**Background**

The operator of an 80 m tower with a flush glass facade wants it washed without people in a cradle. A gantry on the roof already raises and lowers loads. What is missing is a facade cleaning robot that hangs from it, washes the glass and takes its dirty water back.

**Goals**

- Wash 75 m²/h, on a track at least 1,600 mm wide, without run-off.
- Store at least 45 litres of water; design its supports for 600 N.
- Keep hold of the glass on the way down in wind of 12 m/s.
- Draw itself in when its wall side hangs up to 200 mm from the glass.
- Correct sideways drift by 15 mm per metre of descent.
- Meet the glass at 0.2 m/s without harm.
- Keep its hold after an emergency stop.

**Constraints**

- Quantity: one a year.
- Gantry: four 8 mm wire ropes, 38 kN each, in two pairs 2,400 mm apart, with 32 mm between the ropes of a pair. Their cores bring 400 V three-phase at 16 A, and data. At least 2 m of rope hangs free. The robot must stay up if any one rope breaks.
- Parking bay: 3.0 m wide and 2.4 m high, without the ropes. At work the robot may stand out 1.2 m from the glass.
- Mass without water: 550 kg at most.
- Rain, dirty water, 2 to 40 °C.
- Build cost: 180,000 euros at most, tooling included.
- The maker builds special machines. It has machining, welding, sheet metal and electrical shops, and can call on foundries, moulders, laminators, gear cutters, extruders, printing services and automation dealers.

# The design

**What the wind and the ropes ask**

1. *Loads.* I size at the limits: 550 kg plus 600 N of water is 6.0 kN. About 2.5 m² faces the wind; at 12 m/s that gives 86 Pa × 1.3 × 2.5 = 280 N. Drawing the robot in by 120 mm on 2 m of rope takes 6.0 kN × 0.12 / 2 = 360 N.

2. *The ropes carry, the cups only guide.* Six 100 mm vacuum cups hold 6 × 531 = 3,190 N straight off the glass. At a wet friction of 0.3 they would carry 960 N, a sixth of the weight. So the winch gives all vertical travel.

**Never letting go of the glass**

3. *Two pairs of sliding carriers.* One set of cups would leave the robot loose at every step. I use an outer pair 670 mm apart and an inner pair 370 mm apart, with six cups each and 500 mm of stroke. One pair grips and slides up while the winch lowers the body; the other resets. The worst cup is at the start of a stroke near the roof: (280 + 360) / 6 = 107 N, plus 198 N from the 365 N m of tipping, makes 305 N. An 80 mm cup holds 340 N, which leaves little for gusts; a 100 mm cup holds 340 × (100 / 80)² = 531 N.

4. *Screws that the winch can turn.* A self-locking screw would fight the winch. A 16 × 16 ball screw has a lead angle of about 18° and runs backward. One 400 W servo with a brake drives both screws of a pair through 20:30 belts: 1.27 N m × 1.5 × 2π / 0.016 m × 0.9 = 670 N. Lifting about 30 kg of carriers needs 290 N. At 3,000 rpm the pair makes 533 mm/s.

5. *Cups.* Each sits on a 32 × 55 twin-guide cylinder whose end cap sets the working gap, so an outward pull is held by metal, not by air. A pair lands at 1 bar, 80 N a cup, and gets 6 bar only when the other pair has let go. Going up near the roof, six cups landing at once would load a holding cup with 516 N, so on the way up they land one by one: (280 + 360 + 80) / 6 = 120 N, plus 240 N from 442 N m of tipping and 24 N because the landing cup pushes at one side, makes 384 N.

6. *Steering.* The inner pair stands on a plate that tilts 2° either way. Over one stroke that shifts the body 500 × sin 2° = 17 mm, once per metre of descent. The cylinder gives 120 N m; side wind and ropes need an estimated 55 N m. Three positions are coarse, but need no servo.

7. *Getting there.* Four docking cups with 250 mm of stroke reach 235 mm beyond the body's wall side. The ropes act high up, so the upper two set the limit: at 550 kg and full water they need 360 N × 1,219 / 1,095 = 401 N in still air. At 2.5 bar they would pull only 2 × 170 = 340 N, so their regulator is set to 3.5 bar, for 2 × 242 = 484 N. The first pair to grip stands at the lower end of its stroke. Landing all at once, it would ask 480 × 365 / 1,095 = 160 N more of them, so here too the cups land one by one, the lowest first: the middle ones add 80 × 365 / 1,095 = 27 N, which makes 428 N, and the top ones land when four cups hold. Their centres are 87 mm to the side of the outer cups', which need 90 mm to pass, so the outer carriers stand at an end of their stroke whenever the docking cups are out. Four sprung wheels absorb 23 J before their buffers; 611 kg at 0.2 m/s brings 12 J.

**Washing 1.6 m without a 1.6 m seal**

8. *A small head that travels.* A full-width brush needs about 3.5 m of suction lip, and five times the air of a head with 0.7 m. I take four 66 mm brushes in an upright row at 68 mm pitch. With 1,700 mm of travel they clean 1,766 × 270 mm. The return sweep runs half a pitch higher and scrubs the seams.

9. *Drives.* The traverse servo gives 0.64 N m × 10 × 0.9 / 23.9 mm = 240 N. Friction and acceleration ask for roughly 120 N. A 25 mm cylinder at 2 bar presses the head on with 100 N and keeps 25 mm of stroke to follow the pane. At the end of the travel this push raises the worst cup to 320 N on the outer pair and to 355 N on the inner one, more than an 80 mm cup holds but two thirds of what a 100 mm cup does. A landing pair pushes the body off with another 6 × 80 = 480 N, so in a 12 m/s wind near the roof the head presses only while no pair is landing. One 160 W geared motor turns all brushes at 300 rpm through seven gears: 4.5 N m for an estimated 4 N m.

10. *Water.* It circulates: right tank, pump, filter, jets, suction lip, left tank, filter, second pump. Twelve bleed holes at the head let in the air that lifts the water. The tanks hold 178 × 368 × (400 + 440) mm = 55 litres below the left tank's bell and the right tank's overflow, about 53 after pipes, baffles and rounded corners.

**A stiff back, light enough to hang**

11. *Frame.* Welded 6061 plate and tube. The same sizes in steel would add about 135 kg to 450 kg and break the limit.

12. *Top beam.* The ropes pull 730 mm outside the outer beam bolts: 3.0 kN × 0.73 m = 2.2 kN m. An 80 × 80 × 5 tube, less its bolt holes, sees about 88 MPa. That suits S235, but leaves little in 6061 softened by welding, so the beam is steel.

13. *Covers.* Laminated doors would need moulds for a single set. The cost limit decides for laser-cut 5052 sheet, rolled to one 1,850 mm radius.

**Making one robot**

- Frame plates: laser-cut and welded. The eight outer module pads and the spine's seats are milled afterwards, so weld distortion does not reach the guides.
- Module bases, bearing blocks, slides, gear case: milled 6061. Stems, studs, pins, spindles: turned stainless.
- Grips, pulley guards, hose coupler and suction sump: printed PA12, since their hollow shapes need no tool.
- Tanks: welded PP sheet and pipe.
- Suction lip: EPDM, the one piece worth a simple mould.
- Bought: guides, ball screws, servos, cylinders, cups, valves, pumps, compressor, turbine, sensors and controls. Special versions would cost more than they save.
- Moving lines: a standing drag chain to each outer carrier, one to the inner pair, and one with 100 mm radius to the head, which also holds the suction hose.

**Assembly and service**

1. Weld the frame; mill and drill its seats.
2. Fit the outer modules, then the tilt plate with the inner ones, servos and belts.
3. Fit carriers, docking units and fender wheels.
4. Fit the roof and bolt on the top beam.
5. Fit floor, tanks, pumps, air plant and cabinet.
6. Build the brush head. Press the spindle bearings on by their inner rings; their outer rings slide into the seats with 0.3 mm of end play.
7. Hang rail and carriage below; lay the lines; close the covers; pin the ropes.

Doors hang on hooks and open with two screws each. Hatches reach the carriers' tubes. The lip changes with 14 screws.

**Check against the brief**

- 75 m²/h: to be tested. Two sweeps take 11.3 s of the 22.9 s allowed per strip.
- Track: met, 1,766 mm from buffer to buffer and 1,736 mm between the limit switches.
- No run-off: to be tested.
- Water: met, about 53 litres. With all 600 N on one shelf, its stress stays below 13 MPa, where 6061 softened by welding yields at about 115 MPa.
- Hold at 12 m/s: to be tested. In steady wind the sums give 355 N of 531 N going down with the head pressing, and 384 N going up; the rest is for gusts. Only in still air does the robot go home released, on its wheels: on 70 m of rope a 12 m/s wind would carry it, at 450 kg with empty tanks, 70 × 280 / 4,410 = 4.4 m off the glass. So in wind it walks home, and the gantry's recovery key, which lets all cups go, waits for still air.
- Drawing in: to be tested. The reach is 235 mm, and the upper docking cups pull 2 × 242 = 484 N, against 428 N at 550 kg in still air on 2 m of rope, while the first pair lands one by one. At 12 m/s and 550 kg they need about 2.7 m of free rope, so in such a wind the robot can't dock higher up. That stays open: either the docking cups and their pull must grow, or the buyer must allow a start lower down. Each cup holds only 1.4 times its pull, which is to be tested on wet glass.
- Drift: met, 17 mm per metre.
- Contact at 0.2 m/s: met for a square landing; one corner first is to be tested. A single wheel takes 23 / 4 = 5.8 J before its buffer, so its share of the 12 J must be worked out beforehand.
- Hold after a stop: check valves keep the vacuum; to be tested.
- Broken rope: met. Its partner takes 3.0 kN of 38 kN, and the load pin is rated 20 kN. Even if the jerk doubles this to 6.0 kN, the beam sees 2 × 88 = 176 MPa of the 235 MPa that S235 bears.
- Supply: met, about 3.3 kW of 11 kW.
- Size: met, 2.70 m wide, 2.08 m high, 1.0 m from the glass.
- Mass: met by estimate, 450 to 490 kg; it must be weighed.
- Weather: to be tested. The modules are open; hard chrome, wipers and grease reservoirs are the price. How warm cabinet and body get at 40 °C isn't shown and has to be calculated.
- Cost: not costed; the parts list must be priced against the 180,000 euros before release. Sheet covers, catalogue units and almost no tooling serve it.

design.py (build123d, millimetres) builds the pieces and their assembly, and ends with product, the parts list, where each made piece names the folder of its shop programs. Part 1 of 7:

FILE: design.py
"""Facade cleaning robot: it hangs on four ropes, walks on the glass with vacuum cups and washes it with four brushes.

The roof gantry, whose winch raises it, is a machine of its own. Screws without a lock nut go in with thread locker, and cut edges are deburred.
x runs along the facade, y points at the glass, z is up. Body, top beam, linear module, carrier, bottom rail and brush head each have their own datum.
"""

import math
from contextlib import contextmanager
from functools import partial

from build123d import *


X, Y, Z = Vector(1, 0, 0), Vector(0, 1, 0), Vector(0, 0, 1)
SIDES = (-1, 1)
PITCH = {3: 0.5, 4: 0.7, 5: 0.8, 6: 1, 8: 1.25, 10: 1.5, 12: 1.75}  # ISO 261 coarse threads
CLEAR = {3: 3.4, 4: 4.5, 5: 5.5, 6: 6.6, 8: 9, 10: 11, 12: 13.5}  # ISO 273 medium holes
CAP_HEAD = {3: 5.5, 4: 7, 5: 8.5, 6: 10, 8: 13, 12: 18}  # ISO 4762
BUTTON_HEAD = {3: (5.7, 1.65), 4: (7.6, 2.2), 5: (9.5, 2.75), 6: (10.5, 3.3)}  # ISO 7380
KEY_SIZE = {2: 2, 3: 2.5, 4: 3, 5: 4, 6: 5, 8: 6, 10: 8, 12: 10}
PLATE, SKIN = 10, 2  # structural plate and cover sheet
PRESS, K5 = 0.01, 0.005  # interference of a bearing's outer and inner ring
LEAD_IN = 0.5  # chamfer at the mouth of a seat
KEYS = {10: (3, 1.8, 1.4), 12: (4, 2.5, 1.8), 14: (5, 3, 2.3)}  # DIN 6885, by shaft: size, depth in the shaft, depth in the hub
SLEEVE_D, SLEEVE_WALL, BOBBIN_BORE, WASHER_T = 25, 6, 12.2, 1.6  # sleeves and washers take the screws' force off tubes and plastics
EXTRUDED_CORNER, STEEL_CORNER = 1, 8  # outer radii of box sections

# Body. Datum: middle of the wall side.
BODY_MID, BODY_HALF = 1170, 600
BOW_R = 1850  # doors and pods bow by 100
POD_IN, POD_OUT, POD_BULGE, POD_DEPTH = 520, 740, 660, 560
HOOD_HALF, HOOD_BULGE, CHEEK_T = 605, 805, 5
SEAM_X, SEAM = 220, 4
DOOR_SPAN = {"wide": (-HOOD_HALF, SEAM_X - SEAM / 2), "narrow": (SEAM_X + SEAM / 2, HOOD_HALF)}
GRIP_X = {"wide": -155, "narrow": 414}
GRIP_W, GRIP_H, GRIP_RIM, GRIP_WALL = 110, 75, 7, 3
RIB_X = {"wide": (-560, 190), "narrow": (250, 570)}
RIB_T, RIB_DEPTH, RIB_HALF = 5, 28, 560
HOOK_H, HOOK_TOOTH, HOOK_W = 17, 8, 12  # doors and pod covers hang on hooks while their screws are out
POD_HOOK_Y, POD_HOOK_H, POD_HOOK_STUD = (-370, -230), 80, (-40, 13)
POD_TAB, POD_TAB_Z, POD_TAB_HOLES = (60, 40), (-217, 0, 476), [(15, 0), (45, -11), (45, 11)]
POD_TAB_SCREWS = [(x, at + z) for at, holes in zip(POD_TAB_Z, (POD_TAB_HOLES[:1], POD_TAB_HOLES, POD_TAB_HOLES[2:])) for x, z in holes]
BLISTER_X, BLISTER_TOP, BLISTER_PROUD = (-505, -255), -295, 130
STRIP_W, STRIP_IN, STRIP_CUT = 65, 607, (520, 585)
ROOF_T, FLOOR_T = 3, 4
ROOF_Y, FLOOR_Y = (-700, -160), (-672, -328)
BACK_POST, BACK_HALF, BACK_FOOT, BACK_STEP = 105, 110, 283, -455
GAP_COVER_X, GAP_COVER_W, GAP_COVER_Y = 411, 58, -25
BACK_HOLES = [(s * 30, -327) for s in SIDES]
FILLER_AT = (-659, -407)
STOP_BUTTON_AT = (-735, 150)  # on the left cheek
EARTH_Y, EARTH_Z, RIB_STUD, FLOOR_STUD, LID_STUD = -640, (300, 380, -510, 540, 450), 16, (-440, -640), (120, -240)  # earth points, masked when coated
ROOF_STUD, BEAM_STUD, RAIL_STUD = (-440, -640), (-330, -40), (-245, 20)
LUG_T, LUG_D, LUG_REACH = 1.7, 5.5, 18  # ring terminal 6 mm2, M6

# Welded frame
FRAME_BOTTOM, FRAME_TOP, FRAME_HALF = FLOOR_T - BODY_HALF, BODY_HALF - ROOF_T, POD_IN - PLATE
ROPE_Y = -300  # top beam, cross tubes and bottom rail lie in one plane
TUBE, TUBE_WALL, POST_W, POST_D, POST_BOTTOM = 50, 5, 80, 40, -690
MODULE_PAD, PAD_BLANK = (66, 40), 15  # after welding, the eight pads are milled to one plane and the spine's seats parallel to it, and their holes are drilled
MODULE_Y = ROPE_Y + TUBE / 2 + POST_D + PLATE
FOOT_TUBE_Z, CROSS_TUBE_Z, TOP_TUBE_Z = -485, (-120, 440), FRAME_TOP - TUBE / 2
BAR_Z, BAR_Y, BAR_T, BAR_H = 488, -697, 20, 40
SHELF_Z, SHELF_SCREW_Y, SHELF_BACK_SCREW_X, SHELF_WINDOW = (-508, 407), (-483, -392, -301, -210), 100, (140, 260)
SPINE_HALF, SPINE_Y, SPOT_FACE = 140, ROPE_Y + TUBE / 2 + PLATE, 2  # the seats lie at SPINE_Y, this far under the plate's face
SPINE_SEATS = {"housing": 94, "bobbin": 48, "nut": 34}
BULKHEAD_WINDOWS = [(y, z, w, h) for y, w in ((-210, 90), (-480, 240)) for z, h in ((-270, 340), (160, 380), (495, 110))]
HOSE_HOLE = (-480, -550)
ROOF_SCREWS = [(s * (POD_IN - PLATE / 2), y) for s in SIDES for y in (-200, -520)]
FLOOR_SCREWS = [(s * (POD_IN - PLATE / 2), y) for s in SIDES for y in (-360, -540, -640)]
BACK_Y = SPINE_Y + SPOT_FACE + BACK_POST
BACK_POSTS = [(s * 90, z) for s in SIDES for z in (-490, 560)]

# Linear module. Datum: middle of the base's back
OUTER_X, INNER_X, MODULE_Z, STROKE = 335, 185, 45, 500
BASE_W, BASE_HALF, BASE_FLOOR, BASE_RIB, RIB_EDGE = 100, 445, 11, 25, -12
BASE_SCREW_X, BASE_SCREW_Z = 25, (-330, -90, 90, 330)
BASE_SCREWS = [(s * BASE_SCREW_X, z) for s in SIDES for z in BASE_SCREW_Z]
GUIDE_X, GUIDE_LENGTH, GUIDE_PITCH = -26, 812, 60
GUIDE_W, GUIDE_H, BLOCK_H, BLOCK_W, BLOCK_L, BLOCK_HOLES = 20, 17.5, 30, 44, 78, (36, 32)  # profile rail, size 20
GUIDE_SINK, GUIDE_LIP = 8.5, 3  # the rail lies against the lip
BLOCK_Z = 102
SCREW_X, SCREW_Y, SCREW_D, SCREW_LEAD, SCREW_HALF = 22, 33, 16, 16, 425
END_T, END_TOP, END_SINK, END_LIP, END_FLOAT, END_SCREW_X = 20, 70, 18, 4, 1.5, (-43, 43)
END_MOUTH, V_RING = 19, (24, 4.5)  # a V-ring turns with the screw and throws the water off each block's mouth
END_Z = SCREW_HALF - END_LIP
END_DOWEL_X, END_DOWEL_D, END_DOWEL_DEPTH = (-33, -4), 5, 12
CAP_T, CAP_SCREWS = 5, [(SCREW_X + a * 14, SCREW_Y + b * 14) for a in SIDES for b in SIDES]
BUFFER_D, BUFFER_L = 15, 15
END_BUFFERS = [(s * GUIDE_X, END_TOP - BUFFER_D / 2) for s in SIDES]  # they meet the slide while the guide blocks have a buffer's length of rail to spare
SWITCH_W, SWITCH_L, SWITCH_HOLES, SWITCH_EARLY = 10, 36, (17, 30), 15  # a limit switch stands beside the way, and trips this far before the buffer
SWITCH_X, SWITCH_Z = 4, STROKE / 2 + BLOCK_Z + 25 - SWITCH_EARLY
NUT_Z, NUT_D, NUT_FLANGE_T, BRACKET_T = 20, 32, 10, 36
NUT_SCREWS = [(SCREW_X + 21 * math.cos(math.radians(a)), SCREW_Y + 21 * math.sin(math.radians(a))) for a in (30, 150, 210, 330)]
BRACKET_SCREWS = [(SCREW_X + s * 21, NUT_Z + 27) for s in SIDES]
SLIDE_Y, SLIDE_T, SLIDE_L = BASE_RIB + BLOCK_H, 20, 2 * (END_Z - BUFFER_L) - STROKE
SLIDE_BLOCK_SCREWS = [(GUIDE_X + a * BLOCK_HOLES[1] / 2, s * BLOCK_Z + b * BLOCK_HOLES[0] / 2) for s in SIDES for a in SIDES for b in SIDES]
BELT_PITCH, BELT_BACK, BELT_TOOTH, BELT_W, PULLEY_TEETH, MOTOR_TEETH = 5, 1.7, 2.1, 9, 30, 20  # HTD 5M
PULLEY_HUB, PULLEY_RIM, TOOTH_D, TOOTH_SINK = 8, 1.5, 3, 0.7
BELT_TRACK, BELT_Z = BELT_W + 2, (-467, -479.5)  # each belt runs between two flanges on both wheels, and goes on with its screw pulley
BELT_LENGTH, TENSION_Y = {"outer": 800, "inner": 500}, {"outer": -13.4, "inner": -16}  # where the roller makes each belt tight
TENSION_X, TENSION_SLOT, TENSION_D, TENSION_AXLE, TENSION_L = 50, (-34, -8), 30, 22, 39  # the roller's slot takes up 4 mm of error in the centres
MOTOR_Z = -END_Z - END_T
GUARD_AT, GUARD_POST, GUARD_Y, GUARD_END = (-26, SCREW_Y), 60, (2, 64.5), 40
SERVO_W, SERVO_PILOT, SERVO_BOLTS, SERVO_SHAFT = 60, 50, 70, 14  # 60 mm servo flange
JOURNAL_D, DRIVE_END_D, DRIVE_END, FLAT = 12, 10, (-452, -495), 0.5

# Carrier. Datum: middle of its back.
CARRIER_W, CARRIER_D, CARRIER_L, CARRIER_WALL = 80, 120, 1000, 4
CUP_Z, CUP_D, DOCK_CUP_D, CUP_H, WINDOW_PLAY = (-460, 0, 460), 100, 80, 28, 2.5
CUP_OUT, CUP_STROKE = 50, 55  # a cup's lip meets the glass at CUP_OUT; drawn flat, it has its piston on the end cap, which sets the working gap
CYLINDER_W, CYLINDER_H, CYLINDER_L, CYLINDER_OFF, YOKE_OUT = 47, 88, 112, 15, 12  # bore 32 between two guide rods; the cup stands off their middle
CYLINDER_SCREWS, GUIDE_ROD_D, GUIDE_RODS = [(a * 16, b * 22) for a in SIDES for b in SIDES], 16, [(0, CYLINDER_OFF + s * 28) for s in SIDES]
STEM_D, STEM_L, STEM_STUD, STEM_PORT, STEM_FLATS = 22, 24, 11, 6, (19, 10)
G14, G14_PITCH = 13.16, 1.337  # ISO 228 G1/4
CARRIER_SCREWS = [(a * 22, b * 80) for a in SIDES for b in SIDES]
VALVE_Z, VALVE_SCREWS = -250, (-50, 50)
TIE_Z, TIE, TIE_Y = (-390, 110), 30, 103
CARRIER_INLET, INLET_D, VACUUM_HOLE = (84, -255), 24, 80
HATCH, HATCH_AT, HATCH_COVER, HATCH_SCREWS = (62, 120), [(43, z) for z in (-375, -110, 375)], (78, 148), (-67, 67)  # a hand reaches every tube through these
CENTRE_TOP, CENTRE_BOTTOM, CENTRE_HALVES, CENTRE_SCREW_X = 150, -530, (144, 114), 27
CENTRE_HOLES = [(0, z) for z in range(-500, 131, 70)]
OUTER_AT, INNER_AT = 50, STROKE / 2  # carriages above mid-stroke

# A standing drag chain leads the sleeves to each outer carrier, and one to the inner pair.
LIFT_W, LIFT_H, LIFT_WALL, LIFT_R, LIFT_LINK = 40, 22, 4, 75, 30
LIFT_START, LIFT_FOOT, LIFT_SCREW_Z, LIFT_SCREW_X = -105, 35, -133, 13  # its fixed mouth and foot, on the body's datum
LIFT_END, LIFT_END_T, LIFT_OUT, LIFT_GAP = -205, 6, 34, 30  # its moving mouth, on the carrier's datum; an outer chain's middle and the inner chain's edge, from the carrier's side
LIFT_Y = ROPE_Y + TUBE / 2 + 2 * LIFT_R + LIFT_H - MODULE_Y - SLIDE_Y - SLIDE_T  # the face that its end bracket holds
OUTER_LIFT_X, INNER_LIFT_X = OUTER_X + CARRIER_W / 2 + LIFT_OUT, INNER_X - CARRIER_W / 2 - LIFT_GAP - LIFT_H / 2 - 2 * LIFT_R  # the fixed runs
LIFT_ARM_T, LIFT_ARM_H, LIFT_ARM_Z, LIFT_ARM_SCREW_Y, LIFT_ARM_SCREWS = 3, 36, -203, 74, (-10, 10)
SLEEVE_HOLE = (INNER_LIFT_X, -185)

# Tilt. Datum: the pivot, on the face that carries the inner modules.
TILT, TILT_ARM, TILT_STUD_X, TILT_CYLINDER_Y, STUD_FOOT = 2, 300, (-115, 100), -75, 23
PIVOT_D, PIVOT_BOLTS, HOUSING_D, HOUSING_BOLTS = 25, 52, 60, 75
HOUSING_BORE = [(48, 0), (47 - PRESS, 0.5), (47 - PRESS, 24), (42, 24), (42, 28)]  # seat of two 6005 bearings
BOBBINS, BOBBIN_D, BOBBIN_NECK, BOBBIN_PLAY = [(a * 92, b * 360) for a in SIDES for b in SIDES], 44, 20, 0.4
MOTOR_PLATE_SCREWS = (-24, 24)

# Docking cups and fenders, on the body's datum. While the docking cups are out, the outer carriers stand at an end of their stroke
DOCK_X, DOCK_Z, DOCK_Y, DOCK_STROKE, DOCK_POST = 422, (-570, 525), -110, 250, 80
ROD_OUT = 40  # round cylinders: shoulder to the rod's end, drawn in
DOCK_GUIDE, DOCK_ROD_L, DOCK_YOKE_T, DOCK_BUSH, DOCK_BOLTS = 44, 360, 8, (32, 80, 42, 8), 43  # a guide rod takes the side load; its bush's diameter, length, flange and flange thickness
COIL_AT, COIL_R, COIL_TURNS = 52, 19, 5
WHEEL_Z, WHEEL_D, WHEEL_W, WHEEL_HUB = (-455, 280), 150, 32, 40
ARM_Y, ARM_AXLE, ARM_T, ARM_W, ARM_TAIL, ARM_SWING = -50, (45, 120), 18, 30, 45, 12
SPRING_Z, SPRING_D, SPRING_WIRE, SPRING_COILS, SPRING_FITTED, SPRING_FREE = 45, 19, 3.8, 14, 82, 91.5  # 43 N/mm: the four wheels take 620 to 1160 N and 23 J before their buffers
ARM_PIN_D, ARM_BORE, PIN_FLANGE, PIN_BOLTS, AXLE_WASHER_T = 15, 17, (48, 8), 34, 2  # the arm's pin is flanged to the bulkhead's outer face
ARM_ROOM = ARM_T + 3  # from the bulkhead to the pin's washer: the arm, its bushes' flanges and end play
STOP_D, ARM_BUFFER_Z = 8, 80
STOP_SEAT = STOP_D - 0.02  # reamed under size, so that the stop pin is always pressed
ARM_STOP = ((ARM_W + STOP_D) / 2, 55)
ARM_BUFFER_Y = -ARM_W / 2 / math.cos(math.radians(ARM_SWING)) - (ARM_BUFFER_Z + BUFFER_D / 2 - 2) * math.tan(math.radians(ARM_SWING)) - BUFFER_L
SEAT_Y, SEAT_BACK, SEAT_SCREWS = -ARM_W / 2 - SPRING_FITTED, -117, [(-106, 28), (-88, 82)]

# Top beam. Datum: middle of its upper face.
BEAM, BEAM_WALL, BEAM_HALF, PAD_T = 80, 5, 1110, 12
BEAM_TOP = BODY_MID + FRAME_TOP + PAD_T + BEAM
BEAM_BOLT_X = (-470, -150, 150, 470)  # a driver passes the reel's lid, and a spanner the docking cylinder
ROPE_X, ROPE_D, ROPE_APART, ROPE_TOP, ROPE_DISC_Z = 1200, 8, 32, 890, 770
ROPE_TRIM = -15  # puts the ropes over the centre of gravity, so that the robot hangs plumb
PIN_Z, PIN_D, PIN_FLAG, THIMBLE_D, THIMBLE_ROOT = -40, 16, 30, 80, 66
HEAD_END, HEAD_Z = 1275, (-25, 70)
OUTRIGGER_X, OUTRIGGER_L, SADDLE_T, SADDLE_X = 700, 180, 6, (295, 510, 780)
SADDLE_Y = BEAM / 2 + OUTRIGGER_L
REEL_X, DRUM_D, DRUM_H, REEL_POST = 645, 200, 84, 150
BOWL_T, BOWL_FLOOR, BOWL_ANGLE, BOWL_LEG, BOWL_LID = 3, 110, 55, 75, 160
SWITCH_BAR_X, SWITCH_BAR_H = (780, 1140), 40
LEAD_BOX_X, LEAD_BOX, SLACK_X, SLACK_BOX = 900, (150, 80, 85), 1055, (50, 28, 40)
OVERLOAD_X, OVERLOAD_SCREWS = 930, (-90, 90)
JUNCTION_AT, JUNCTION_BOX, JUNCTION_SCREWS = [(-365, -180), (420, -110)], (180, 120, 110), (-40, 40)
DUCT_HALF, DUCT, DUCT_WALL, DUCT_Z, DUCT_SCREWS = 290, (60, 80), 3, 5, [(s * 240, -17) for s in SIDES]
DRIFT_X, DRIFT_PITCH, SENSOR, SENSOR_L, SENSOR_FACE = 490, 50, 40, 65, 330
SENSOR_SCREWS = (-50, -20)
SCANNER_SCREWS, TOUCH_AT, TOUCH_SCREWS = [(522, 190), (580, 190)], (540, 215), (-10, 10)
TOUCH_Z, TOUCH_TIP, TOUCH_STROKE = 72, 110, 100  # drawn in, the tip lies behind the drift sensors' faces
MAST_AT, MAST_D, MAST_H, MAST_R, MAST_REACH = (-217, 15), 20, 160, 60, 270
WIND_AT, WIND_H, WIND_SCREWS = (290, -570), 230, (-20, 20)
PLUG_AT = (-1000, 60, -135)
EAR, EAR_T = 10, 4  # screw ears of bought boxes

# Bottom rail. Datum: middle of its underside.
RAIL_Z, RAIL_HALF, RAIL_W, RAIL_H, RAIL_WALL = 420, 1150, 80, 50, 8
FOOT_BOLTS = [(s * 35, -22) for s in SIDES]
TRACK_Y, TRACK_LENGTH, TRAVERSE, HEAD_X, TRUCK_X = 15, 2060, 1700, 160, 111
DRIVE_X, IDLER_X, LOOP_Y, LOOP_Z, LOOP_W = -1215, 1200, -45, -17, 15
GEAR_PILOT, GEAR_BOLTS, COVER_SIZE = 40, 52, (124, 100, 130)
TAKE_UP, JACK_X, JACK_L, JACK_BAR, JACK_AT, JACK_SCREWS = 5, 1174, 45, (16, 22), (-36, 32), (-52, -20)  # the idler's plate slides to tighten the belt
TONGUE_SCREWS = [(x, s * 18) for x in (1090, 1130) for s in SIDES]
STOP_BAR, STOP_Y, STOP_SCREW_Y, STOP_BUFFER = (25, 50), 10, (-6, 26), (25, 17)  # the buffer meets deck and housing side while the guide block has 30 of rail to spare
STOP_H, STOP_AXIS = BLOCK_H + STOP_BUFFER[0], -BLOCK_H - STOP_BUFFER[0] / 2
STOP_SWITCH_Y, STOP_SWITCH_H = -34, 26
FLAG, FLAG_Y, FLAG_SCREWS = (40, 32, 2), -36, [(x, -9) for x in (-12, 4)]  # a steel flag at each end of the deck passes 2 under the switch
NIP_ROOM, NIP_DEPTH, NIP_WALL, NIP_SCREWS = 62, 50, 3, [(40, 0), (0, 40)]  # guards round the traverse's pulleys
SCANNER_POSTS, SCANNER_DROP, SCANNER_AT, SCANNER_SIZE = [(-1170, 18), (-1170, -104), (-1290, -20)], 100, (-1160, -40), 130
SCANNER_HOLES = [(-35, 0), (35, 0)]
LEFT_SONAR, RIGHT_SONAR = (-1345, -45), (1295, -10)
PIPE_Y, PIPE_Z, PIPE_D, PIPE_X = -70, 25, 40, (-1070, 1040)
HOLDER_L, HOLDER_T, HOLDER_SCREWS = 30, 8, [(14, s * 11) for s in SIDES]
HOSE_Z, HOSE_D, HOSE_BORE, WIDE_HOSE_D, HOSE_LIFT, HOSE_DIP = 90, 32, 26, 40, 6, 40
SPIGOT, CUFF_L, COLLAR_T = 25, 45, 10  # every hose ends in a cuff that is clipped on a spigot
SUMP_X, SUMP_SIZE, SUMP_INLET, SUMP_OUTLET, SUMP_BEND, RISER_X = -560, (160, 76, 95), 35, 145, 34, -590
TRAY_X, TRAY_T, TRAY_SCREWS = (-780, 1230), 4, [(x, -20) for x in (-430, -200, 0, 200, 600, 850, 1100)]
CHAIN_Y, CHAIN_W, CHAIN_H, CHAIN_WALL, CHAIN_R, CHAIN_LINK, CHAIN_START, CHAIN_BEND = -70, 50, 58, 5, 100, 40, 60, 800  # it lies on its side
CHAIN_FRONT, CHAIN_Z = CHAIN_Y - 2 * CHAIN_R, RAIL_H + TRAY_T
CHAIN_SCREWS = [(CHAIN_START - 15, CHAIN_Y + s * 15) for s in SIDES]
TROUGH_TOP, TROUGH_ANGLE, TROUGH_X, TROUGH_Y = 73, (30, 3), 420, -42  # the tray's rim guides the chain's moving run, and an angle its fixed run
BUMPER_X, BUMPER_W, BUMPER_Y, BUMPER_Z, BUMPER_PAD, BUMPER_PLATE_T = 928, 335, 292, (10, 100, 143), 8, 8
BUMPER_SCREWS, BUMPER_EDGE_SCREWS = [(s * 120, 28) for s in SIDES], (40, 115)
PROBE_X, PROBE_Z, PROBE_T, PROBE_SCREWS = -95, -24, 10, (15, 35)
HUB_X, HUB_BOX = -780, (120, 50, 30)
RAIL_BOX_X, RAIL_BOX = 470, (90, 44, 30)

# Head carriage, on the rail's datum
DECK_Z, DECK_Y = -BLOCK_H, (-215, 95)
HOUSING_W, NOSE_R, NOSE_Y = 340, 155, -425
NOSE_Z = DECK_Z - NOSE_R
DECK_SCREWS = [(s * (HOUSING_W - PLATE) / 2, y) for s in SIDES for y in (-160, -60, 60)]
WRAP_ANGLES, WRAP_TOP_SCREWS, WRAP_BOTTOM_SCREWS = (-75, -45, -15, 15, 45, 75), (-300,), (-380, -275, -170, -65, 40)
WRAP_HOLE, WRAP_HOLE_D = (-60, -360), 40
FACE_SCREW_Z, FACE_NOTCH = (-310, -70), (164, -105)
FEED_STROKE, FEED_OUT, FEED_Z, FEED_X, FEED_ROD_D, FEED_ROD_L = 175, 150, -183, 60, 20, 300  # the lip meets the glass at FEED_OUT
BUSH_Y, BUSH_H, BUSH_HOLES = 43, 21, (40, 70)
FEED_SCREW_Y, FEED_NOSE_Y, FEED_BRACKET_X = (-60, 60), 70, (-19, 19)
CHAIN_END, CHAIN_END_Z, CHAIN_END_T = (CHAIN_R, 155), (TROUGH_TOP + 3, CHAIN_Z + CHAIN_H - CHAIN_WALL), 15  # it reaches over the tray's rim
BRACKET_SHEET, BRACKET_TOP, BRACKET_FOOT_SCREWS = 4, 128, [(s * 110, -201) for s in SIDES]
BRACKET_Y = CHAIN_FRONT - CHAIN_W / 2 - CHAIN_END_T - BRACKET_SHEET
CHAIN_END_SCREWS = [(sum(CHAIN_END) / 2 + s * 15, sum(CHAIN_END_Z) / 2) for s in SIDES]
CLAMP_SCREWS, COUPLER_SCREWS = [(s * 25, -33) for s in SIDES], [(s * 32, 2) for s in SIDES]

# Brush head. Datum: middle of the brushes, on the glass.
GLASS_Y, BRUSH_MID = 80, 170
BRUSH_PITCH, BRUSH_D = 68, 66  # the winch rises half a pitch before the head sweeps back, so that each brush scrubs the seam between two tracks
BRUSH_Z = [k * BRUSH_PITCH for k in (-1.5, -0.5, 0.5, 1.5)]
IDLER_Z = (-BRUSH_PITCH, BRUSH_PITCH)
SHELL_W, SHELL_Z, LIP_T = 112, (-163, 158), 9
SHELL_Y, CASE_Y, BACK_PLATE_Y, YOKE_Y = -50, -78, -90, -110  # rear faces of shell, gear case and back plate; front of the yoke
BOWL_W, BOWL_Y, GROOVE, GROOVE_Y = 70, -27, (75, 86), -33
LIP_W, LIP_FOOT, LIP_RECESS, LIP_BLADE = 99, 2, 1.7, (2.5, 1.2)  # the frame squeezes the lip's foot in its recess; the blade's root and tip
LIP_FRAME_T, LIP_WINDOW, LIP_SCREW_X, LIP_SCREW_ANGLE = 2, 92, 52.5, 25
LIP_SCREWS = [(s * LIP_SCREW_X, k * BRUSH_Z[-1] / 2) for s in SIDES for k in range(-2, 3)]
LIP_SCREWS += [(s * LIP_SCREW_X * math.sin(math.radians(LIP_SCREW_ANGLE)), k * (BRUSH_Z[-1] + LIP_SCREW_X * math.cos(math.radians(LIP_SCREW_ANGLE)))) for s in SIDES for k in SIDES]
CASE_Z, GEAR_ROOM, GEAR_ROOM_Y = (-126, 140), 42, -62
GEAR_MODULE, GEAR_TEETH, GEAR_BACKLASH, GEAR_W = 2, 17, 0.2, 12
SPINDLE_SEAT, SPINDLE_PLAY = 22, 0.3  # the 6900 bearings' outer rings slide into H7 seats, with end play between their floors
SPINDLE_SPAN = GEAR_ROOM_Y - CASE_Y - SPINDLE_PLAY  # from shoulder to shoulder
SPINDLE_D, SEAL_TRACK, TANG, TANG_L, SPINDLE_END, DISC_D, DISC_Y = 10, 9.95, 7, 5, -18, 62, (-25, -13)
TUFT_RING, TUFT_FLATS, TUFT_DEPTH, RETAINER = (46, 58), 42, 5, (49, 1.5)
BLEED_D, BLEED_HOLES = 5.2, [(-15, s * z) for s in SIDES for z in (64, 77, 90)]  # the air that carries the water off comes in here
TAIL_L, TAIL_DEPTH, PINION_BORE = 90, 20, 12
KEYWAY = PINION_BORE / 2 + KEYS[PINION_BORE][2]
CASE_SCREWS = [(s * 38, z) for s in SIDES for z in (-108, 0, 104)]
MOUNTS = [(s * 38, z) for s in SIDES for z in (-90, 125)]
BRUSH_MOTOR_D, BRUSH_MOTOR_PILOT, BRUSH_MOTOR_BOLTS = 56, 28, 44
WATER_AT, SUCTION_Z = (29, -62), -143
GALLERY_X, GALLERY_W, GALLERY_DEPTH, JET_D, JETS = 27, 10, 8, 1.5, [(24, z + 23) for z in BRUSH_Z]  # one jet above each brush
BALL_BODY, BALL_SEAT, BALL_D, LIP_BEND = (12, 12), 8, 8, 3  # four balls carry the head on the glass once it has bent lip and bristles so far
BALLS = [(s * (SHELL_W / 2 - 10), z) for s in SIDES for z in (SHELL_Z[0] + 22, SHELL_Z[1] - 10)]
FEELER_T, FEELER_OUT, FEELER_FRONT, FEELER_SLOPE, FEELER_SWITCH_Y = 0.5, 7, -6, 40, -20
SIDE_FEELER, END_FEELER = (-76, 264, 80), (-49, 70, 25)  # rear edge, length, screws from the middle

# Plant, on the body's datum.
TANK_X, TANK, TANK_R, TANK_WALL, TANK_FOOT = 628, (190, 380, 500), 30, 6, (206, 440)
TANK_SCREWS, TANK_PORTS, LID_SCREWS = [(a * 70, b * 207) for a in SIDES for b in SIDES], (-90, 90), (-45, 45)
TANK_LID_T, BAFFLE_Y, BAFFLE_GAP, BAFFLE_WINDOW, BAFFLE_WINDOW_Z = 20, 60, 50, (120, 150), (155, 345)
OUTLET_M, OUTLET_HOSE, OUTLET_DROP, OUTLET_REACH, OUTLET_NUT = 20, 16, 35, 38, 8  # under the hatch, at the first of the ports
DRAIN_X, DRAIN_DROP, DRAIN_SOCKET, COCK_D, COCK_L = 42, 45, 20, 46, 110
EXHAUST_X, EXHAUST_TOP, SILENCER_AT, SILENCER_D, SILENCER_L, SILENCER_OUT = 55, 200, (-595, -450), 50, 160, 28
SILENCER_EARS = [(s * (SILENCER_D / 2 + 8), -30) for s in SIDES]
SILENCER_SCREWS = [(SILENCER_AT[0] + y, SILENCER_AT[1] + z) for y, z in SILENCER_EARS]
STANDPIPE_X, STANDPIPE_DROP, BELL = TANK_X + RISER_X, 50, (90, 5, 100)
INTAKE_Y, PORT_Y, PORT_D, PORT_SCREWS = 125, -122, 100, (-62, 62)
MOUNT_Y = ROPE_Y - TUBE / 2 - 1.5  # heads of the rivet nuts
CABINET_X, CABINET, CABINET_BOLT, CABINET_WALL = -180, (600, 250), 280, 1.5
CABINET_Z = sum(CROSS_TUBE_Z) / 2
CABINET_LID_SCREWS = [(a * 288, b * 150) for a in SIDES for b in SIDES]
CHASSIS_HALF, CHASSIS_Y, CHASSIS_T, CHASSIS_SCREWS = 260, -15, 5, [(a * 245, b * 245) for a in SIDES for b in SIDES]
TOP_GLANDS = [(x, -153) for x in range(-185, 176, 45)]
BOTTOM_GLANDS = [(x, -153) for x in range(-250, 251, 50)]
DRIVES_AT, SUPPLY_AT, DRIVER_AT, CONTROL_AT, UNIT_SCREWS = [(x, 130) for x in (-190, -115, -40)], (60, 130), (175, 130), (175, -5), (-50, 50)
DIN_Z, DIN_X, DIN_SCREWS = (-50, -180), (-230, 120), (-215, 75)
BOARD_AT, BOARD, BOARD_HOLES, BOARD_POST = (175, -110), (100, 80), [(a * 45, b * 35) for a in SIDES for b in SIDES], 10
VENTS_AT, VENT_W, VENT_D, VENT_SCREWS = [(170, -110), (-170, 190)], 150, 110, [(a * 62, b * 62) for a in SIDES for b in SIDES]
PANEL_X, PANEL_W, PANEL_T, PANEL_BOLT_X = 355, 270, 5, (-105, 105)
VALVES_Z, SERVICE_Z, EJECTORS_Z, DUMP_Z = 150, -20, -160, -240
COMPRESSOR_AT, RECEIVER_AT, PUMPS_AT, FILTERS_AT = (-385, -555), (-30, -520), [(290, -600), (85, -380)], [(430, -590), (270, -430)]
RECEIVER_D, RECEIVER_Z, RECEIVER_BOSS, RECEIVER_INLET, RECEIVER_DRAIN, DRAIN_HOLE = 190, 160, 4, -80, -130, (-160, -640)
FILTER_H, FILTER_TOP, FILTER_PORT, FILTER_HEAD, FILTER_SCREWS = 200, 260, 20, 96, [(a * 22, b * 22) for a in SIDES for b in SIDES]  # the bowl unscrews downward, with 45 free under it
HANGER_W, HANGER_T, HANGER_R, HANGER_Y = 100, 5, 7, 55
WATER_VALVE_AT, FOOT_SCREWS = (100, -643), (-40, 40)


# Features that many pieces share

UP = (Align.CENTER, Align.CENTER, Align.MIN)


def facing(spot, way):
    """The place at spot whose z axis points along way."""
    return Plane(Vector(spot), z_dir=way).location


def on_x(x, spots):
    return [(x, y, z) for y, z in spots]


def on_y(y, spots):
    return [(x, y, z) for x, z in spots]


def on_z(z, spots):
    return [(x, y, z) for x, y in spots]


def square(diameter, centre=(0, 0)):
    """Four bolts on a circle, at 45 degrees."""
    half = diameter / 2 / math.sqrt(2)
    return [(centre[0] + a * half, centre[1] + b * half) for a in SIDES for b in SIDES]


def block(xs, ys, zs, mode=Mode.ADD):
    with Locations((min(xs), min(ys), min(zs))):
        Box(abs(xs[1] - xs[0]), abs(ys[1] - ys[0]), abs(zs[1] - zs[0]), align=Align.MIN, mode=mode)


def about(size, middle=0):
    return middle - size / 2, middle + size / 2


def boss(spots, way, d, length, mode=Mode.ADD):
    with Locations(*[facing(spot, way) for spot in spots]):
        Cylinder(d / 2, length, align=UP, mode=mode)


def drill(spots, way, d, depth):
    boss(spots, way, d, depth, Mode.SUBTRACT)


def tap(spots, way, m, depth):
    """Blind tapped holes; the tap drill goes three pitches further."""
    drill(spots, way, m, depth)
    drill(spots, way, m - PITCH[m], depth + 3 * PITCH[m])


def counterbore(spots, way, m, through, sink):
    drill(spots, way, CLEAR[m], through)
    drill(spots, way, CAP_HEAD[m] + 1.5, sink)


def lead_in(spots, way, d):
    """Chamfers the mouths of seats of diameter d."""
    with Locations(*[facing(spot, way) for spot in spots]):
        Cone(d / 2 + LEAD_IN, d / 2, LEAD_IN, align=UP, mode=Mode.SUBTRACT)


def plane_x(x):
    """Sketches on it are drawn in y and z."""
    return Plane((x, 0, 0), x_dir=Y, z_dir=X)


def plane_y(y):
    """Sketches on it are drawn in x and z, and extrude toward -y."""
    return Plane((0, y, 0), x_dir=X, z_dir=-Y)


def plane_z(z):
    return Plane.XY.offset(z)


def prism(plane, points, amount, radius=0, mode=Mode.ADD):
    with BuildSketch(plane) as outline:
        Polygon(*points, align=None)
        if radius:
            fillet(outline.vertices(), radius)
    extrude(outline.sketch, amount, dir=plane.z_dir, mode=mode)


def pad(plane, spots, w, h, radius, amount, mode=Mode.ADD):
    with BuildSketch(plane) as outline, Locations(*spots):
        RectangleRounded(w, h, radius)
    extrude(outline.sketch, amount, dir=plane.z_dir, mode=mode)


def window(plane, spots, w, h, radius, amount):
    pad(plane, spots, w, h, radius, amount, Mode.SUBTRACT)


def box_tube(plane, w, h, wall, length, centre=(0, 0), corner=EXTRUDED_CORNER):
    with BuildSketch(plane) as section, Locations(centre):
        RectangleRounded(w, h, corner)
        if corner > wall:
            RectangleRounded(w - 2 * wall, h - 2 * wall, corner - wall, mode=Mode.SUBTRACT)
        else:
            Rectangle(w - 2 * wall, h - 2 * wall, mode=Mode.SUBTRACT)
    extrude(section.sketch, length, dir=plane.z_dir)


def turned(points, mode=Mode.ADD):
    """Revolves the outline (diameter, z) about z."""
    with BuildSketch(Plane.XZ) as outline:
        Polygon(*[(d / 2, z) for d, z in points], align=None)
    revolve(outline.sketch, Axis.Z, mode=mode)


def hexagon(z, flats, amount, mode=Mode.ADD):
    with BuildSketch(plane_z(z)) as outline:
        RegularPolygon(flats / 2, 6, major_radius=False)
    extrude(outline.sketch, amount, mode=mode)


def flange(start, end, up, t, angle, leg, radius=None, spread=(0, 0)):
    """Folds a flange onto the sheet's edge from start to end, and gives its far edge.

    The sheet is t thick toward up and lies left of the edge; a positive angle folds toward up. spread lengthens the far edge at its two ends.
    """
    start, end, up, radius = Vector(start), Vector(end), Vector(up), radius or t
    along = (end - start).normalized()
    centre = start + up * (t + radius if angle > 0 else -radius)
    revolve(Face(Wire.make_polygon([start, end, end + up * t, start + up * t])), Axis(centre, -along if angle > 0 else along), abs(angle))
    turn = Axis((0, 0, 0), -along)
    start, end = [centre + (corner - centre).rotate(turn, angle) for corner in (start, end)]
    out, up = along.cross(up).rotate(turn, angle), up.rotate(turn, angle)
    far = start + out * leg - along * spread[0], end + out * leg + along * spread[1]
    extrude(Face(Wire.make_polygon([start, end, far[1], far[0]])), t, dir=up)
    return *far, up


def bow_y(bulge, z):
    """The y of a bowed cover's outer face at height z."""
    return BOW_R - bulge - math.sqrt(BOW_R**2 - z**2)


def bow_plane(bulge, x, z):
    """The plane that touches a bowed cover at x and z; its normal points outward."""
    return Plane((x, bow_y(bulge, z), z), x_dir=X, z_dir=(0, -math.sqrt(BOW_R**2 - z**2), z))


def bowed(bulge, xs, depths, half, mode=Mode.ADD):
    """A slice of the bow between two depths under its outer face, from -half to half in height."""
    axis, angle = Axis((0, BOW_R - bulge, 0), X), math.degrees(math.asin(half / BOW_R))
    section = Face(Wire.make_polygon([(x, depth - bulge, 0) for x, depth in ((xs[0], depths[0]), (xs[1], depths[0]), (xs[1], depths[1]), (xs[0], depths[1]))]))
    revolve(section.rotate(axis, -angle), axis, 2 * angle, mode=mode)


def bowed_plate(bulge, x, thickness, back, half):
    """An upright plate whose front edge lies under a bowed cover."""
    tip = BOW_R - bulge - math.sqrt((BOW_R - SKIN) ** 2 - half**2)
    with BuildSketch(plane_x(x)) as outline:
        with BuildLine():
            Polyline((tip, half), (back, half), (back, -half), (tip, -half))
            ThreePointArc((tip, -half), (SKIN - bulge, 0), (tip, half))
        make_face()
    extrude(outline.sketch, thickness, dir=X)


def gear_teeth(z, width):
    """Involute spur teeth, 20 degrees, about z; one tooth points along x."""
    pitch_r = GEAR_MODULE * GEAR_TEETH / 2
    base_r, tip_r, root_r = pitch_r * math.cos(math.radians(20)), pitch_r + GEAR_MODULE, pitch_r - 1.25 * GEAR_MODULE
    involute = lambda r: math.tan(math.acos(base_r / r)) - math.acos(base_r / r)
    half = lambda r: (math.pi * GEAR_MODULE - 2 * GEAR_BACKLASH) / 4 / pitch_r + involute(pitch_r) - involute(r)
    polar = lambda r, a: (r * math.cos(a), r * math.sin(a))
    flank = [(root_r, half(base_r) + 0.2 * GEAR_MODULE / root_r), (root_r + 0.25 * GEAR_MODULE, half(base_r))]
    flank += [(r, half(r)) for r in (base_r + (tip_r - base_r) * k / 4 for k in range(5))]
    step = 2 * math.pi / GEAR_TEETH
    with BuildSketch(plane_z(z)) as outline:
        with BuildLine():
            for k in range(GEAR_TEETH):
                for s in SIDES:
                    Polyline(*[polar(r, k * step + s * a) for r, a in flank[:3]])
                    Spline(*[polar(r, k * step + s * a) for r, a in flank[2:]])
                ThreePointArc(*[polar(tip_r, k * step + s * half(tip_r)) for s in (-1, 0, 1)])
                ThreePointArc(polar(root_r, k * step + flank[0][1]), polar(root_r, (k + 0.5) * step), polar(root_r, (k + 1) * step - flank[0][1]))
        make_face()
    extrude(outline.sketch, width, dir=Z)


def pulley_d(teeth):
    """Diameter over the teeth of an HTD 5M pulley."""
    return teeth * BELT_PITCH / math.pi - 1.14


def key(d, length, z, way, mode=Mode.ADD):
    """A key, or its seat, on the side way of a shaft along z."""
    size, depth, _ = KEYS[d]
    with BuildSketch(Plane(way * (d / 2 - depth) + Z * z, x_dir=Z, z_dir=way)) as outline:
        SlotOverall(length, size)
    extrude(outline.sketch, size, dir=way, mode=mode)


def guide_holes(length):
    count = int((length - 40) // GUIDE_PITCH) + 1
    return [(k - (count - 1) / 2) * GUIDE_PITCH for k in range(count)]


def inward(z):
    """1 below the body's middle and -1 above it."""
    return 1 if z < 0 else -1


def on_fenders(spots):
    """Spots (y, z) given about a fender arm's pivot, for the lower and the upper fender, on the body's datum."""
    return [(ARM_Y + y, wheel + inward(wheel) * (ARM_AXLE[1] - z)) for wheel in WHEEL_Z for y, z in spots]


def wrap_screws(x, inset):
    """Spot and direction of the screws round one side of the head housing."""
    r = NOSE_R - inset
    nose = [Vector(0, math.cos(math.radians(a)), math.sin(math.radians(a))) for a in WRAP_ANGLES]
    return [([Vector(x, NOSE_Y, NOSE_Z) - way * r], way) for way in nose] + [([(x, y, NOSE_Z + r) for y in WRAP_TOP_SCREWS], -Z), ([(x, y, NOSE_Z - r) for y in WRAP_BOTTOM_SCREWS], Z)]


def ears(size, x=0, y=0):
    """Where the two screws of a bought box stand."""
    return [(x + s * (size[0] + EAR) / 2, y) for s in SIDES]


# Welded frame

def make_post():
    with BuildPart() as post:
        box_tube(plane_z(POST_BOTTOM), POST_W, POST_D, TUBE_WALL, FRAME_TOP - POST_BOTTOM, (0, -POST_D / 2))
        drill(on_y(0, [(x, MODULE_Z + z) for x, z in BASE_SCREWS]), -Y, CLEAR[6], POST_D)
    return post.part


def make_module_pad():
    with BuildPart() as module_pad:
        pad(plane_y(0), [(0, 0)], *MODULE_PAD, 3, PLATE)
        drill([(s * BASE_SCREW_X, 0, 0) for s in SIDES], -Y, CLEAR[6], PLATE)
    return module_pad.part


def make_foot_tube():
    with BuildPart() as tube:
        box_tube(plane_x(-FRAME_HALF), TUBE, TUBE, TUBE_WALL, 2 * FRAME_HALF)
        drill([(0, 0, -TUBE / 2)], Z, 6, TUBE_WALL)  # vent and drain
    return tube.part


RIVET_NUT_X = [CABINET_X + s * CABINET_BOLT for s in SIDES] + [PANEL_X + x for x in PANEL_BOLT_X]


def make_cross_tube():
    with BuildPart() as tube:
        box_tube(plane_x(-FRAME_HALF), TUBE, TUBE, TUBE_WALL, 2 * FRAME_HALF)
        drill([(x, -TUBE / 2, 0) for x in RIVET_NUT_X], Y, 11, TUBE_WALL)
        drill([(s * OUTER_LIFT_X + k * LIFT_SCREW_X, TUBE / 2, LIFT_SCREW_Z - CROSS_TUBE_Z[0]) for s in SIDES for k in SIDES], -Y, 5, TUBE_WALL)
    return tube.part


def make_top_tube():
    with BuildPart() as tube:
        box_tube(plane_x(-FRAME_HALF), TUBE, TUBE, TUBE_WALL, 2 * FRAME_HALF)
        drill([(x, 0, TUBE / 2) for x in BEAM_BOLT_X], -Z, SLEEVE_D, TUBE)
    return tube.part


def round_tube(d, wall, length):
    boss([(0, 0, 0)], Z, d, length)
    drill([(0, 0, 0)], Z, d - 2 * wall, length)


def make_frame_sleeve():
    """Its welds lie in chamfers and are dressed flush; the chamfers are left off"""
    with BuildPart() as sleeve:
        round_tube(SLEEVE_D, SLEEVE_WALL, TUBE)
    return sleeve.part


def make_bulkhead():
    face = plane_x(-PLATE / 2)
    with BuildPart() as plate:
        block(about(PLATE), (BAR_Y + BAR_T, -6), (FRAME_BOTTOM, FRAME_TOP))
        for y, z, w, h in BULKHEAD_WINDOWS:
            window(face, [(y, z)], w, h, 30, PLATE)
        drill(on_x(-PLATE / 2, [HOSE_HOLE]), X, 40, PLATE)
        drill(on_x(-PLATE / 2, on_fenders([(0, 0)])), X, ARM_PIN_D, PLATE)
        drill(on_x(-PLATE / 2, on_fenders(square(PIN_BOLTS))), X, 6, PLATE)
        drill(on_x(-PLATE / 2, on_fenders(SEAT_SCREWS)), X, 8, PLATE)
        drill(on_x(-PLATE / 2, SILENCER_SCREWS), X, 5, PLATE)
        drill(on_x(-PLATE / 2, on_fenders([ARM_STOP])), X, STOP_SEAT, PLATE)
        drill(on_x(-PLATE / 2, [(EARTH_Y, z) for z in EARTH_Z]), X, 6, PLATE)
        tap([(0, y, FRAME_TOP) for x, y in ROOF_SCREWS if x > 0], -Z, 5, 11)
        tap([(0, y, FRAME_BOTTOM) for x, y in FLOOR_SCREWS if x > 0], Z, 5, 14)
    return plate.part


def make_front_bar():
    half = HOOD_HALF - CHEEK_T
    with BuildPart() as bar:
        block((-half, half), (0, BAR_T), about(BAR_H))
        drill([(x, 0, 0) for x in GRIP_X.values()], Y, 6, BAR_T)
        for s in SIDES:
            tap([(s * half, BAR_T / 2, z) for z in about(BAR_H / 2)], X * -s, 5, 13)
    return bar.part


def make_spine():
    t, face = PLATE + SPOT_FACE, plane_y(SPOT_FACE)
    with BuildPart() as plate:
        block(about(2 * SPINE_HALF), (-PLATE, SPOT_FACE), (FOOT_TUBE_Z - TUBE / 2 - MODULE_Z, FRAME_TOP - MODULE_Z))
        window(face, [(0, 200)], 160, 200, 30, t)
        window(face, [(-15, -300)], 100, 190, 20, t)  # the inner carriers' sleeves pass here
        for seat, spots in (("housing", [(0, 0)]), ("bobbin", BOBBINS), ("nut", [(TILT_STUD_X[0], -TILT_ARM)])):
            drill(on_y(0, spots), Y, SPINE_SEATS[seat], SPOT_FACE)
        drill([(0, 0, 0)], -Y, HOUSING_D + 0.5, PLATE)
        drill([(TILT_STUD_X[1], SPOT_FACE, -TILT_ARM)], -Y, 50, t)
        drill([(TILT_STUD_X[0], 0, -TILT_ARM)], -Y, CLEAR[10], PLATE)
        drill(on_y(0, BOBBINS), -Y, 8, PLATE)
        drill(on_y(0, square(HOUSING_BOLTS)), -Y, 6, PLATE)
        drill([(x, SPOT_FACE, z - MODULE_Z) for x, z in BACK_POSTS], -Y, 6, t)
    return plate.part


def servo_seat(back):
    """A plate for a servo, which stands on z = 0 with its shaft through it."""
    block(about(2 * TENSION_X + TENSION_D), (back, SERVO_W / 2 + 1.5), (-PLATE, 0))
    drill([(0, 0, 0)], -Z, SERVO_PILOT + 0.4, PLATE)
    drill(on_z(0, square(SERVO_BOLTS)), -Z, CLEAR[5], PLATE)
    with BuildSketch() as slots, Locations(*[(s * TENSION_X, sum(TENSION_SLOT) / 2) for s in SIDES]):
        SlotCenterToCenter(TENSION_SLOT[1] - TENSION_SLOT[0], CLEAR[8], rotation=90)
    extrude(slots.sketch, -PLATE, mode=Mode.SUBTRACT)


def make_motor_shelf():
    with BuildPart() as plate:
        servo_seat(SPINE_Y + SPOT_FACE - MODULE_Y - SCREW_Y)
    return plate.part

def make_shelf():
    width = POD_OUT - SKIN - POD_IN
    with BuildPart() as plate:
        prism(plane_z(-PLATE / 2), [(0, -POD_DEPTH), (width, -POD_DEPTH), (width, -8), (width - 6, -SKIN), (0, -SKIN)], PLATE)
        window(plane_z(-PLATE / 2), [(TANK_X - POD_IN, ROPE_Y)], *SHELF_WINDOW, 30, PLATE)
        drill([(TANK_X - POD_IN + x, ROPE_Y + y, -PLATE / 2) for x, y in TANK_SCREWS], Z, 6, PLATE)
        tap([(width, y, 0) for y in SHELF_SCREW_Y], -X, 5, 12)
        tap([(SHELF_BACK_SCREW_X, -SKIN, 0)], -Y, 5, 12)
    return plate.part


def make_pod_tab():
    with BuildPart() as tab:
        block((0, POD_TAB[0]), (-SKIN - PLATE, -SKIN), about(POD_TAB[1]))
        drill(on_y(-SKIN, POD_TAB_HOLES), -Y, 4, PLATE)
    return tab.part


def make_docking_lug():
    reach, post = FRAME_HALF - DOCK_X, GAP_COVER_X - DOCK_X
    with BuildPart() as lug:
        prism(plane_y(PLATE / 2), [(-30, -25), (reach, -25), (reach, 25), (28, 25), (28, DOCK_POST + 15), (-30, DOCK_POST + 15)], PLATE, 3)
        drill([(0, PLATE / 2, 0)], -Y, 30.5, PLATE)
        drill([(0, PLATE / 2, DOCK_GUIDE)], -Y, DOCK_BUSH[0] + 0.4, PLATE)
        drill(on_y(PLATE / 2, square(DOCK_BOLTS, (0, DOCK_GUIDE))), -Y, 5, PLATE)
        drill([(post, PLATE / 2, DOCK_POST)], -Y, 6, PLATE)
    return lug.part


def make_foot():
    with BuildPart() as foot:
        pad(plane_z(0), [(0, 22)], 120, 124, 5, PLATE)
        drill(on_z(0, FOOT_BOLTS), Z, 8, PLATE)
        drill([(0, (TUBE + POST_D) / 2, 0)], Z, 12, PLATE)  # drains the post
    return foot.part


# Linear modules

def make_module_base():
    with BuildPart() as base:
        block(about(BASE_W), (0, BASE_FLOOR), about(2 * BASE_HALF))
        block((-BASE_W / 2, RIB_EDGE), (0, BASE_RIB), about(GUIDE_LENGTH))
        block((-BASE_W / 2, GUIDE_X - GUIDE_W / 2), (0, BASE_RIB + GUIDE_LIP), about(GUIDE_LENGTH))
        tap([(GUIDE_X, BASE_RIB, z) for z in guide_holes(GUIDE_LENGTH)], -Y, 5, 9)
        drill([(x, 0, z) for x, z in BASE_SCREWS if x > 0], Y, 6, BASE_FLOOR)
        drill([(x, 0, z) for x, z in BASE_SCREWS if x < 0], Y, 6, BASE_RIB)
        drill([(x, 0, s * (END_Z + END_T / 2)) for x in END_SCREW_X for s in SIDES], Y, 5, BASE_FLOOR)
        drill([(x, 0, s * (END_Z + END_T / 2)) for x in END_DOWEL_X for s in SIDES], Y, END_DOWEL_D, BASE_FLOOR)
        drill([(SWITCH_X, 0, s * (SWITCH_Z + z)) for z in SWITCH_HOLES for s in SIDES], Y, 3, BASE_FLOOR)
    return base.part


def end_block(s, lip):
    """The bearing block at the end s of a module; its inner face lies on z = 0."""
    block(about(BASE_W), (BASE_FLOOR, END_TOP), (0, s * END_T))
    drill([(SCREW_X, SCREW_Y, s * END_T)], Z * -s, 28, END_T - lip)  # seat of the 6001 bearings
    lead_in([(SCREW_X, SCREW_Y, s * END_T)], Z * -s, 28)
    drill([(SCREW_X, SCREW_Y, 0)], Z * s, END_MOUTH, END_T)
    counterbore([(x, END_TOP, s * END_T / 2) for x in END_SCREW_X], -Y, 5, END_TOP - BASE_FLOOR, END_SINK)
    drill(on_z(0, END_BUFFERS), Z * s, 4, END_T)
    drill([(x, BASE_FLOOR, s * END_T / 2) for x in END_DOWEL_X], Y, END_DOWEL_D, END_DOWEL_DEPTH)


def make_fixed_block():
    with BuildPart() as bearing_block:
        end_block(-1, END_LIP)
        tap(on_z(-END_T, CAP_SCREWS), Z, 4, 9)
        tap(on_z(-END_T, [GUARD_AT]), Z, 6, 11)
    return bearing_block.part


def make_floating_block():
    with BuildPart() as bearing_block:
        end_block(1, END_LIP - END_FLOAT)  # the bearing's outer ring slides both ways
    return bearing_block.part


def make_bearing_cap():
    with BuildPart() as cap:
        pad(plane_z(0), [(0, 0)], 39, 39, 4, CAP_T)
        drill([(0, 0, 0)], Z, 24, CAP_T)
        drill([(x - SCREW_X, y - SCREW_Y, 0) for x, y in CAP_SCREWS], Z, CLEAR[4], CAP_T)
    return cap.part


def make_nut_bracket():
    with BuildPart() as bracket:
        block(about(54, SCREW_X), (BASE_FLOOR + 2, SLIDE_Y), (0, BRACKET_T))
        drill([(SCREW_X, SCREW_Y, 0)], Z, NUT_D + 0.5, BRACKET_T)
        tap(on_z(0, NUT_SCREWS), Z, 4, 12)
        tap([(x, SLIDE_Y, z - NUT_Z) for x, z in BRACKET_SCREWS], -Y, 5, 12)
    return bracket.part


def make_slide():
    with BuildPart() as slide:
        pad(plane_y(SLIDE_T), [(0, 0)], BASE_W, SLIDE_L, 5, SLIDE_T)
        counterbore(on_y(SLIDE_T, SLIDE_BLOCK_SCREWS), -Y, 5, SLIDE_T, 9)
        counterbore(on_y(SLIDE_T, BRACKET_SCREWS), -Y, 5, SLIDE_T, 9)
        drill(on_y(SLIDE_T, CARRIER_SCREWS), -Y, 6, SLIDE_T)
        drill(on_y(SLIDE_T, CYLINDER_SCREWS), -Y, 12, 5)  # room for the middle cylinder's screw heads
    return slide.part


def belt_guard(reach):
    """With the modules' end blocks it keeps a hand on the wall side from the belts' nips."""
    (rear, front), bend, left, right = GUARD_Y, 2 * SKIN, -reach - BASE_W / 2, reach + SCREW_X + GUARD_END
    block((left, right), (rear, front - bend), (-SKIN, 0))
    flange((right, front - bend, -SKIN), (left, front - bend, -SKIN), Z, SKIN, 90, GUARD_POST - PLATE - bend)
    drill([(s * reach + GUARD_AT[0], GUARD_AT[1], -SKIN) for s in SIDES], Z, CLEAR[6], SKIN)


def make_outer_belt_guard():
    with BuildPart() as guard:
        belt_guard(OUTER_X)
    return guard.part


def make_inner_belt_guard():
    with BuildPart() as guard:
        belt_guard(INNER_X)
    return guard.part


# Carriers

def vacuum_hole_z(cup):
    return cup + (VACUUM_HOLE if cup < 0 else -VACUUM_HOLE)


HATCH_SCREW_SPOTS = [(y, z + d) for y, z in HATCH_AT for d in HATCH_SCREWS]


def make_carrier():
    with BuildPart() as tube:
        box_tube(plane_z(-CARRIER_L / 2), CARRIER_W, CARRIER_D, CARRIER_WALL, CARRIER_L, (0, CARRIER_D / 2))
        window(plane_y(CARRIER_D), [(0, z + inward(z) * CYLINDER_OFF) for z in CUP_Z], CYLINDER_W + 2 * WINDOW_PLAY, CYLINDER_H + 2 * WINDOW_PLAY, 7, CARRIER_WALL)
        window(plane_x(CARRIER_W / 2 - CARRIER_WALL), HATCH_AT, *HATCH, 10, CARRIER_WALL)
        drill(on_x(CARRIER_W / 2, HATCH_SCREW_SPOTS), -X, 4, CARRIER_WALL)
        drill(on_y(CARRIER_D, CARRIER_SCREWS + [(0, vacuum_hole_z(z)) for z in CUP_Z]), -Y, 12, CARRIER_WALL)
        drill(on_y(0, CARRIER_SCREWS + [(x, cup + z) for cup in CUP_Z for x, z in CYLINDER_SCREWS] + [(0, VALVE_Z + z) for z in VALVE_SCREWS]), Y, CLEAR[6], CARRIER_WALL)
        drill([(-CARRIER_W / 2, TIE_Y, z) for z in TIE_Z], X, CLEAR[6], CARRIER_W)
        drill(on_x(-CARRIER_W / 2, [CARRIER_INLET]), X, INLET_D, CARRIER_W)
        drill([(-CARRIER_W / 2, LIFT_ARM_SCREW_Y, LIFT_ARM_Z + z) for z in LIFT_ARM_SCREWS], X, 4, CARRIER_W)
    return tube.part


LIFT_END_SCREWS = [(LIFT_OUT + x, 0) for x in LIFT_ARM_SCREWS]


def make_chain_arm():
    """Its origin is on the carrier's side."""
    t, r, face = LIFT_ARM_T, LIFT_ARM_T + 1, LIFT_Y + LIFT_END_T
    with BuildPart() as arm:
        block((t + r, LIFT_OUT + LIFT_W / 2), (face, face + t), about(LIFT_ARM_H))
        flange((t + r, face, -LIFT_ARM_H / 2), (t + r, face, LIFT_ARM_H / 2), Y, t, 90, LIFT_ARM_SCREW_Y + 8 - face - t - r, radius=r)
        drill(on_y(face, LIFT_END_SCREWS), Y, CLEAR[4], t)
        drill([(0, LIFT_ARM_SCREW_Y, z) for z in LIFT_ARM_SCREWS], X, CLEAR[4], t)
    return arm.part


def make_hatch_cover():
    with BuildPart() as cover:
        pad(plane_x(0), [(0, 0)], *HATCH_COVER, 8, SKIN)
        drill([(0, 0, z) for z in HATCH_SCREWS], X, CLEAR[4], SKIN)
    return cover.part


def cup_stem(stud):
    flat = STEM_FLATS[0] / 2
    turned([(0, -stud), (7, -stud), (8, 0.5 - stud), (8, -2), (6, -2), (6, 0), (STEM_D, 0), (STEM_D, STEM_L - 0.5), (STEM_D - 1, STEM_L), (0, STEM_L)])
    drill([(0, 0, STEM_L)], -Z, G14, 11)
    drill([(0, 0, STEM_L)], -Z, 11.8, 14)
    drill([(0, 0, STEM_L)], -Z, 7, STEM_L - 3)
    block(about(STEM_D), (flat, STEM_D), (0, 2 * STEM_PORT), Mode.SUBTRACT)  # the fitting's gasket seals on this flat
    drill([(0, flat, STEM_PORT)], -Y, 5, flat - 2)
    for s in SIDES:
        block((s * flat, s * STEM_D), about(STEM_D), (STEM_L - STEM_FLATS[1], STEM_L), Mode.SUBTRACT)  # for a spanner


def make_cup_stem():
    with BuildPart() as stem:
        cup_stem(STEM_STUD)
    return stem.part


def make_docking_stem():
    with BuildPart() as stem:
        cup_stem(STEM_STUD + DOCK_YOKE_T)
    return stem.part


def make_docking_yoke():
    with BuildPart() as yoke:
        pad(plane_z(0), [(0, DOCK_GUIDE / 2)], 28, DOCK_GUIDE + 28, 12, DOCK_YOKE_T)
        drill([(0, 0, 0), (0, DOCK_GUIDE, 0)], Z, CLEAR[8], DOCK_YOKE_T)
    return yoke.part


TIE_HALF = INNER_X - CARRIER_W / 2 - WASHER_T


def make_tie():
    half = TIE_HALF
    with BuildPart() as tie:
        block((-half, half), about(TIE), about(TIE))
        for s in SIDES:
            tap([(s * half, 0, 0)], X * -s, 6, 13)
        tap([(s * CENTRE_SCREW_X, TIE / 2, 0) for s in SIDES], -Y, 5, 10)
    return tie.part


CENTRE_SCREWS = [(s * CENTRE_SCREW_X, z) for s in SIDES for z in TIE_Z]


def make_centre_plate():
    top, bottom = CENTRE_HALVES
    with BuildPart() as plate:
        prism(plane_y(SKIN), [(-bottom, CENTRE_BOTTOM), (bottom, CENTRE_BOTTOM), (top, CENTRE_TOP), (-top, CENTRE_TOP)], SKIN, 3)
        drill(on_y(0, CENTRE_SCREWS), Y, CLEAR[5], SKIN)
        drill(on_y(0, CENTRE_HOLES), Y, 4.5, SKIN)
    return plate.part
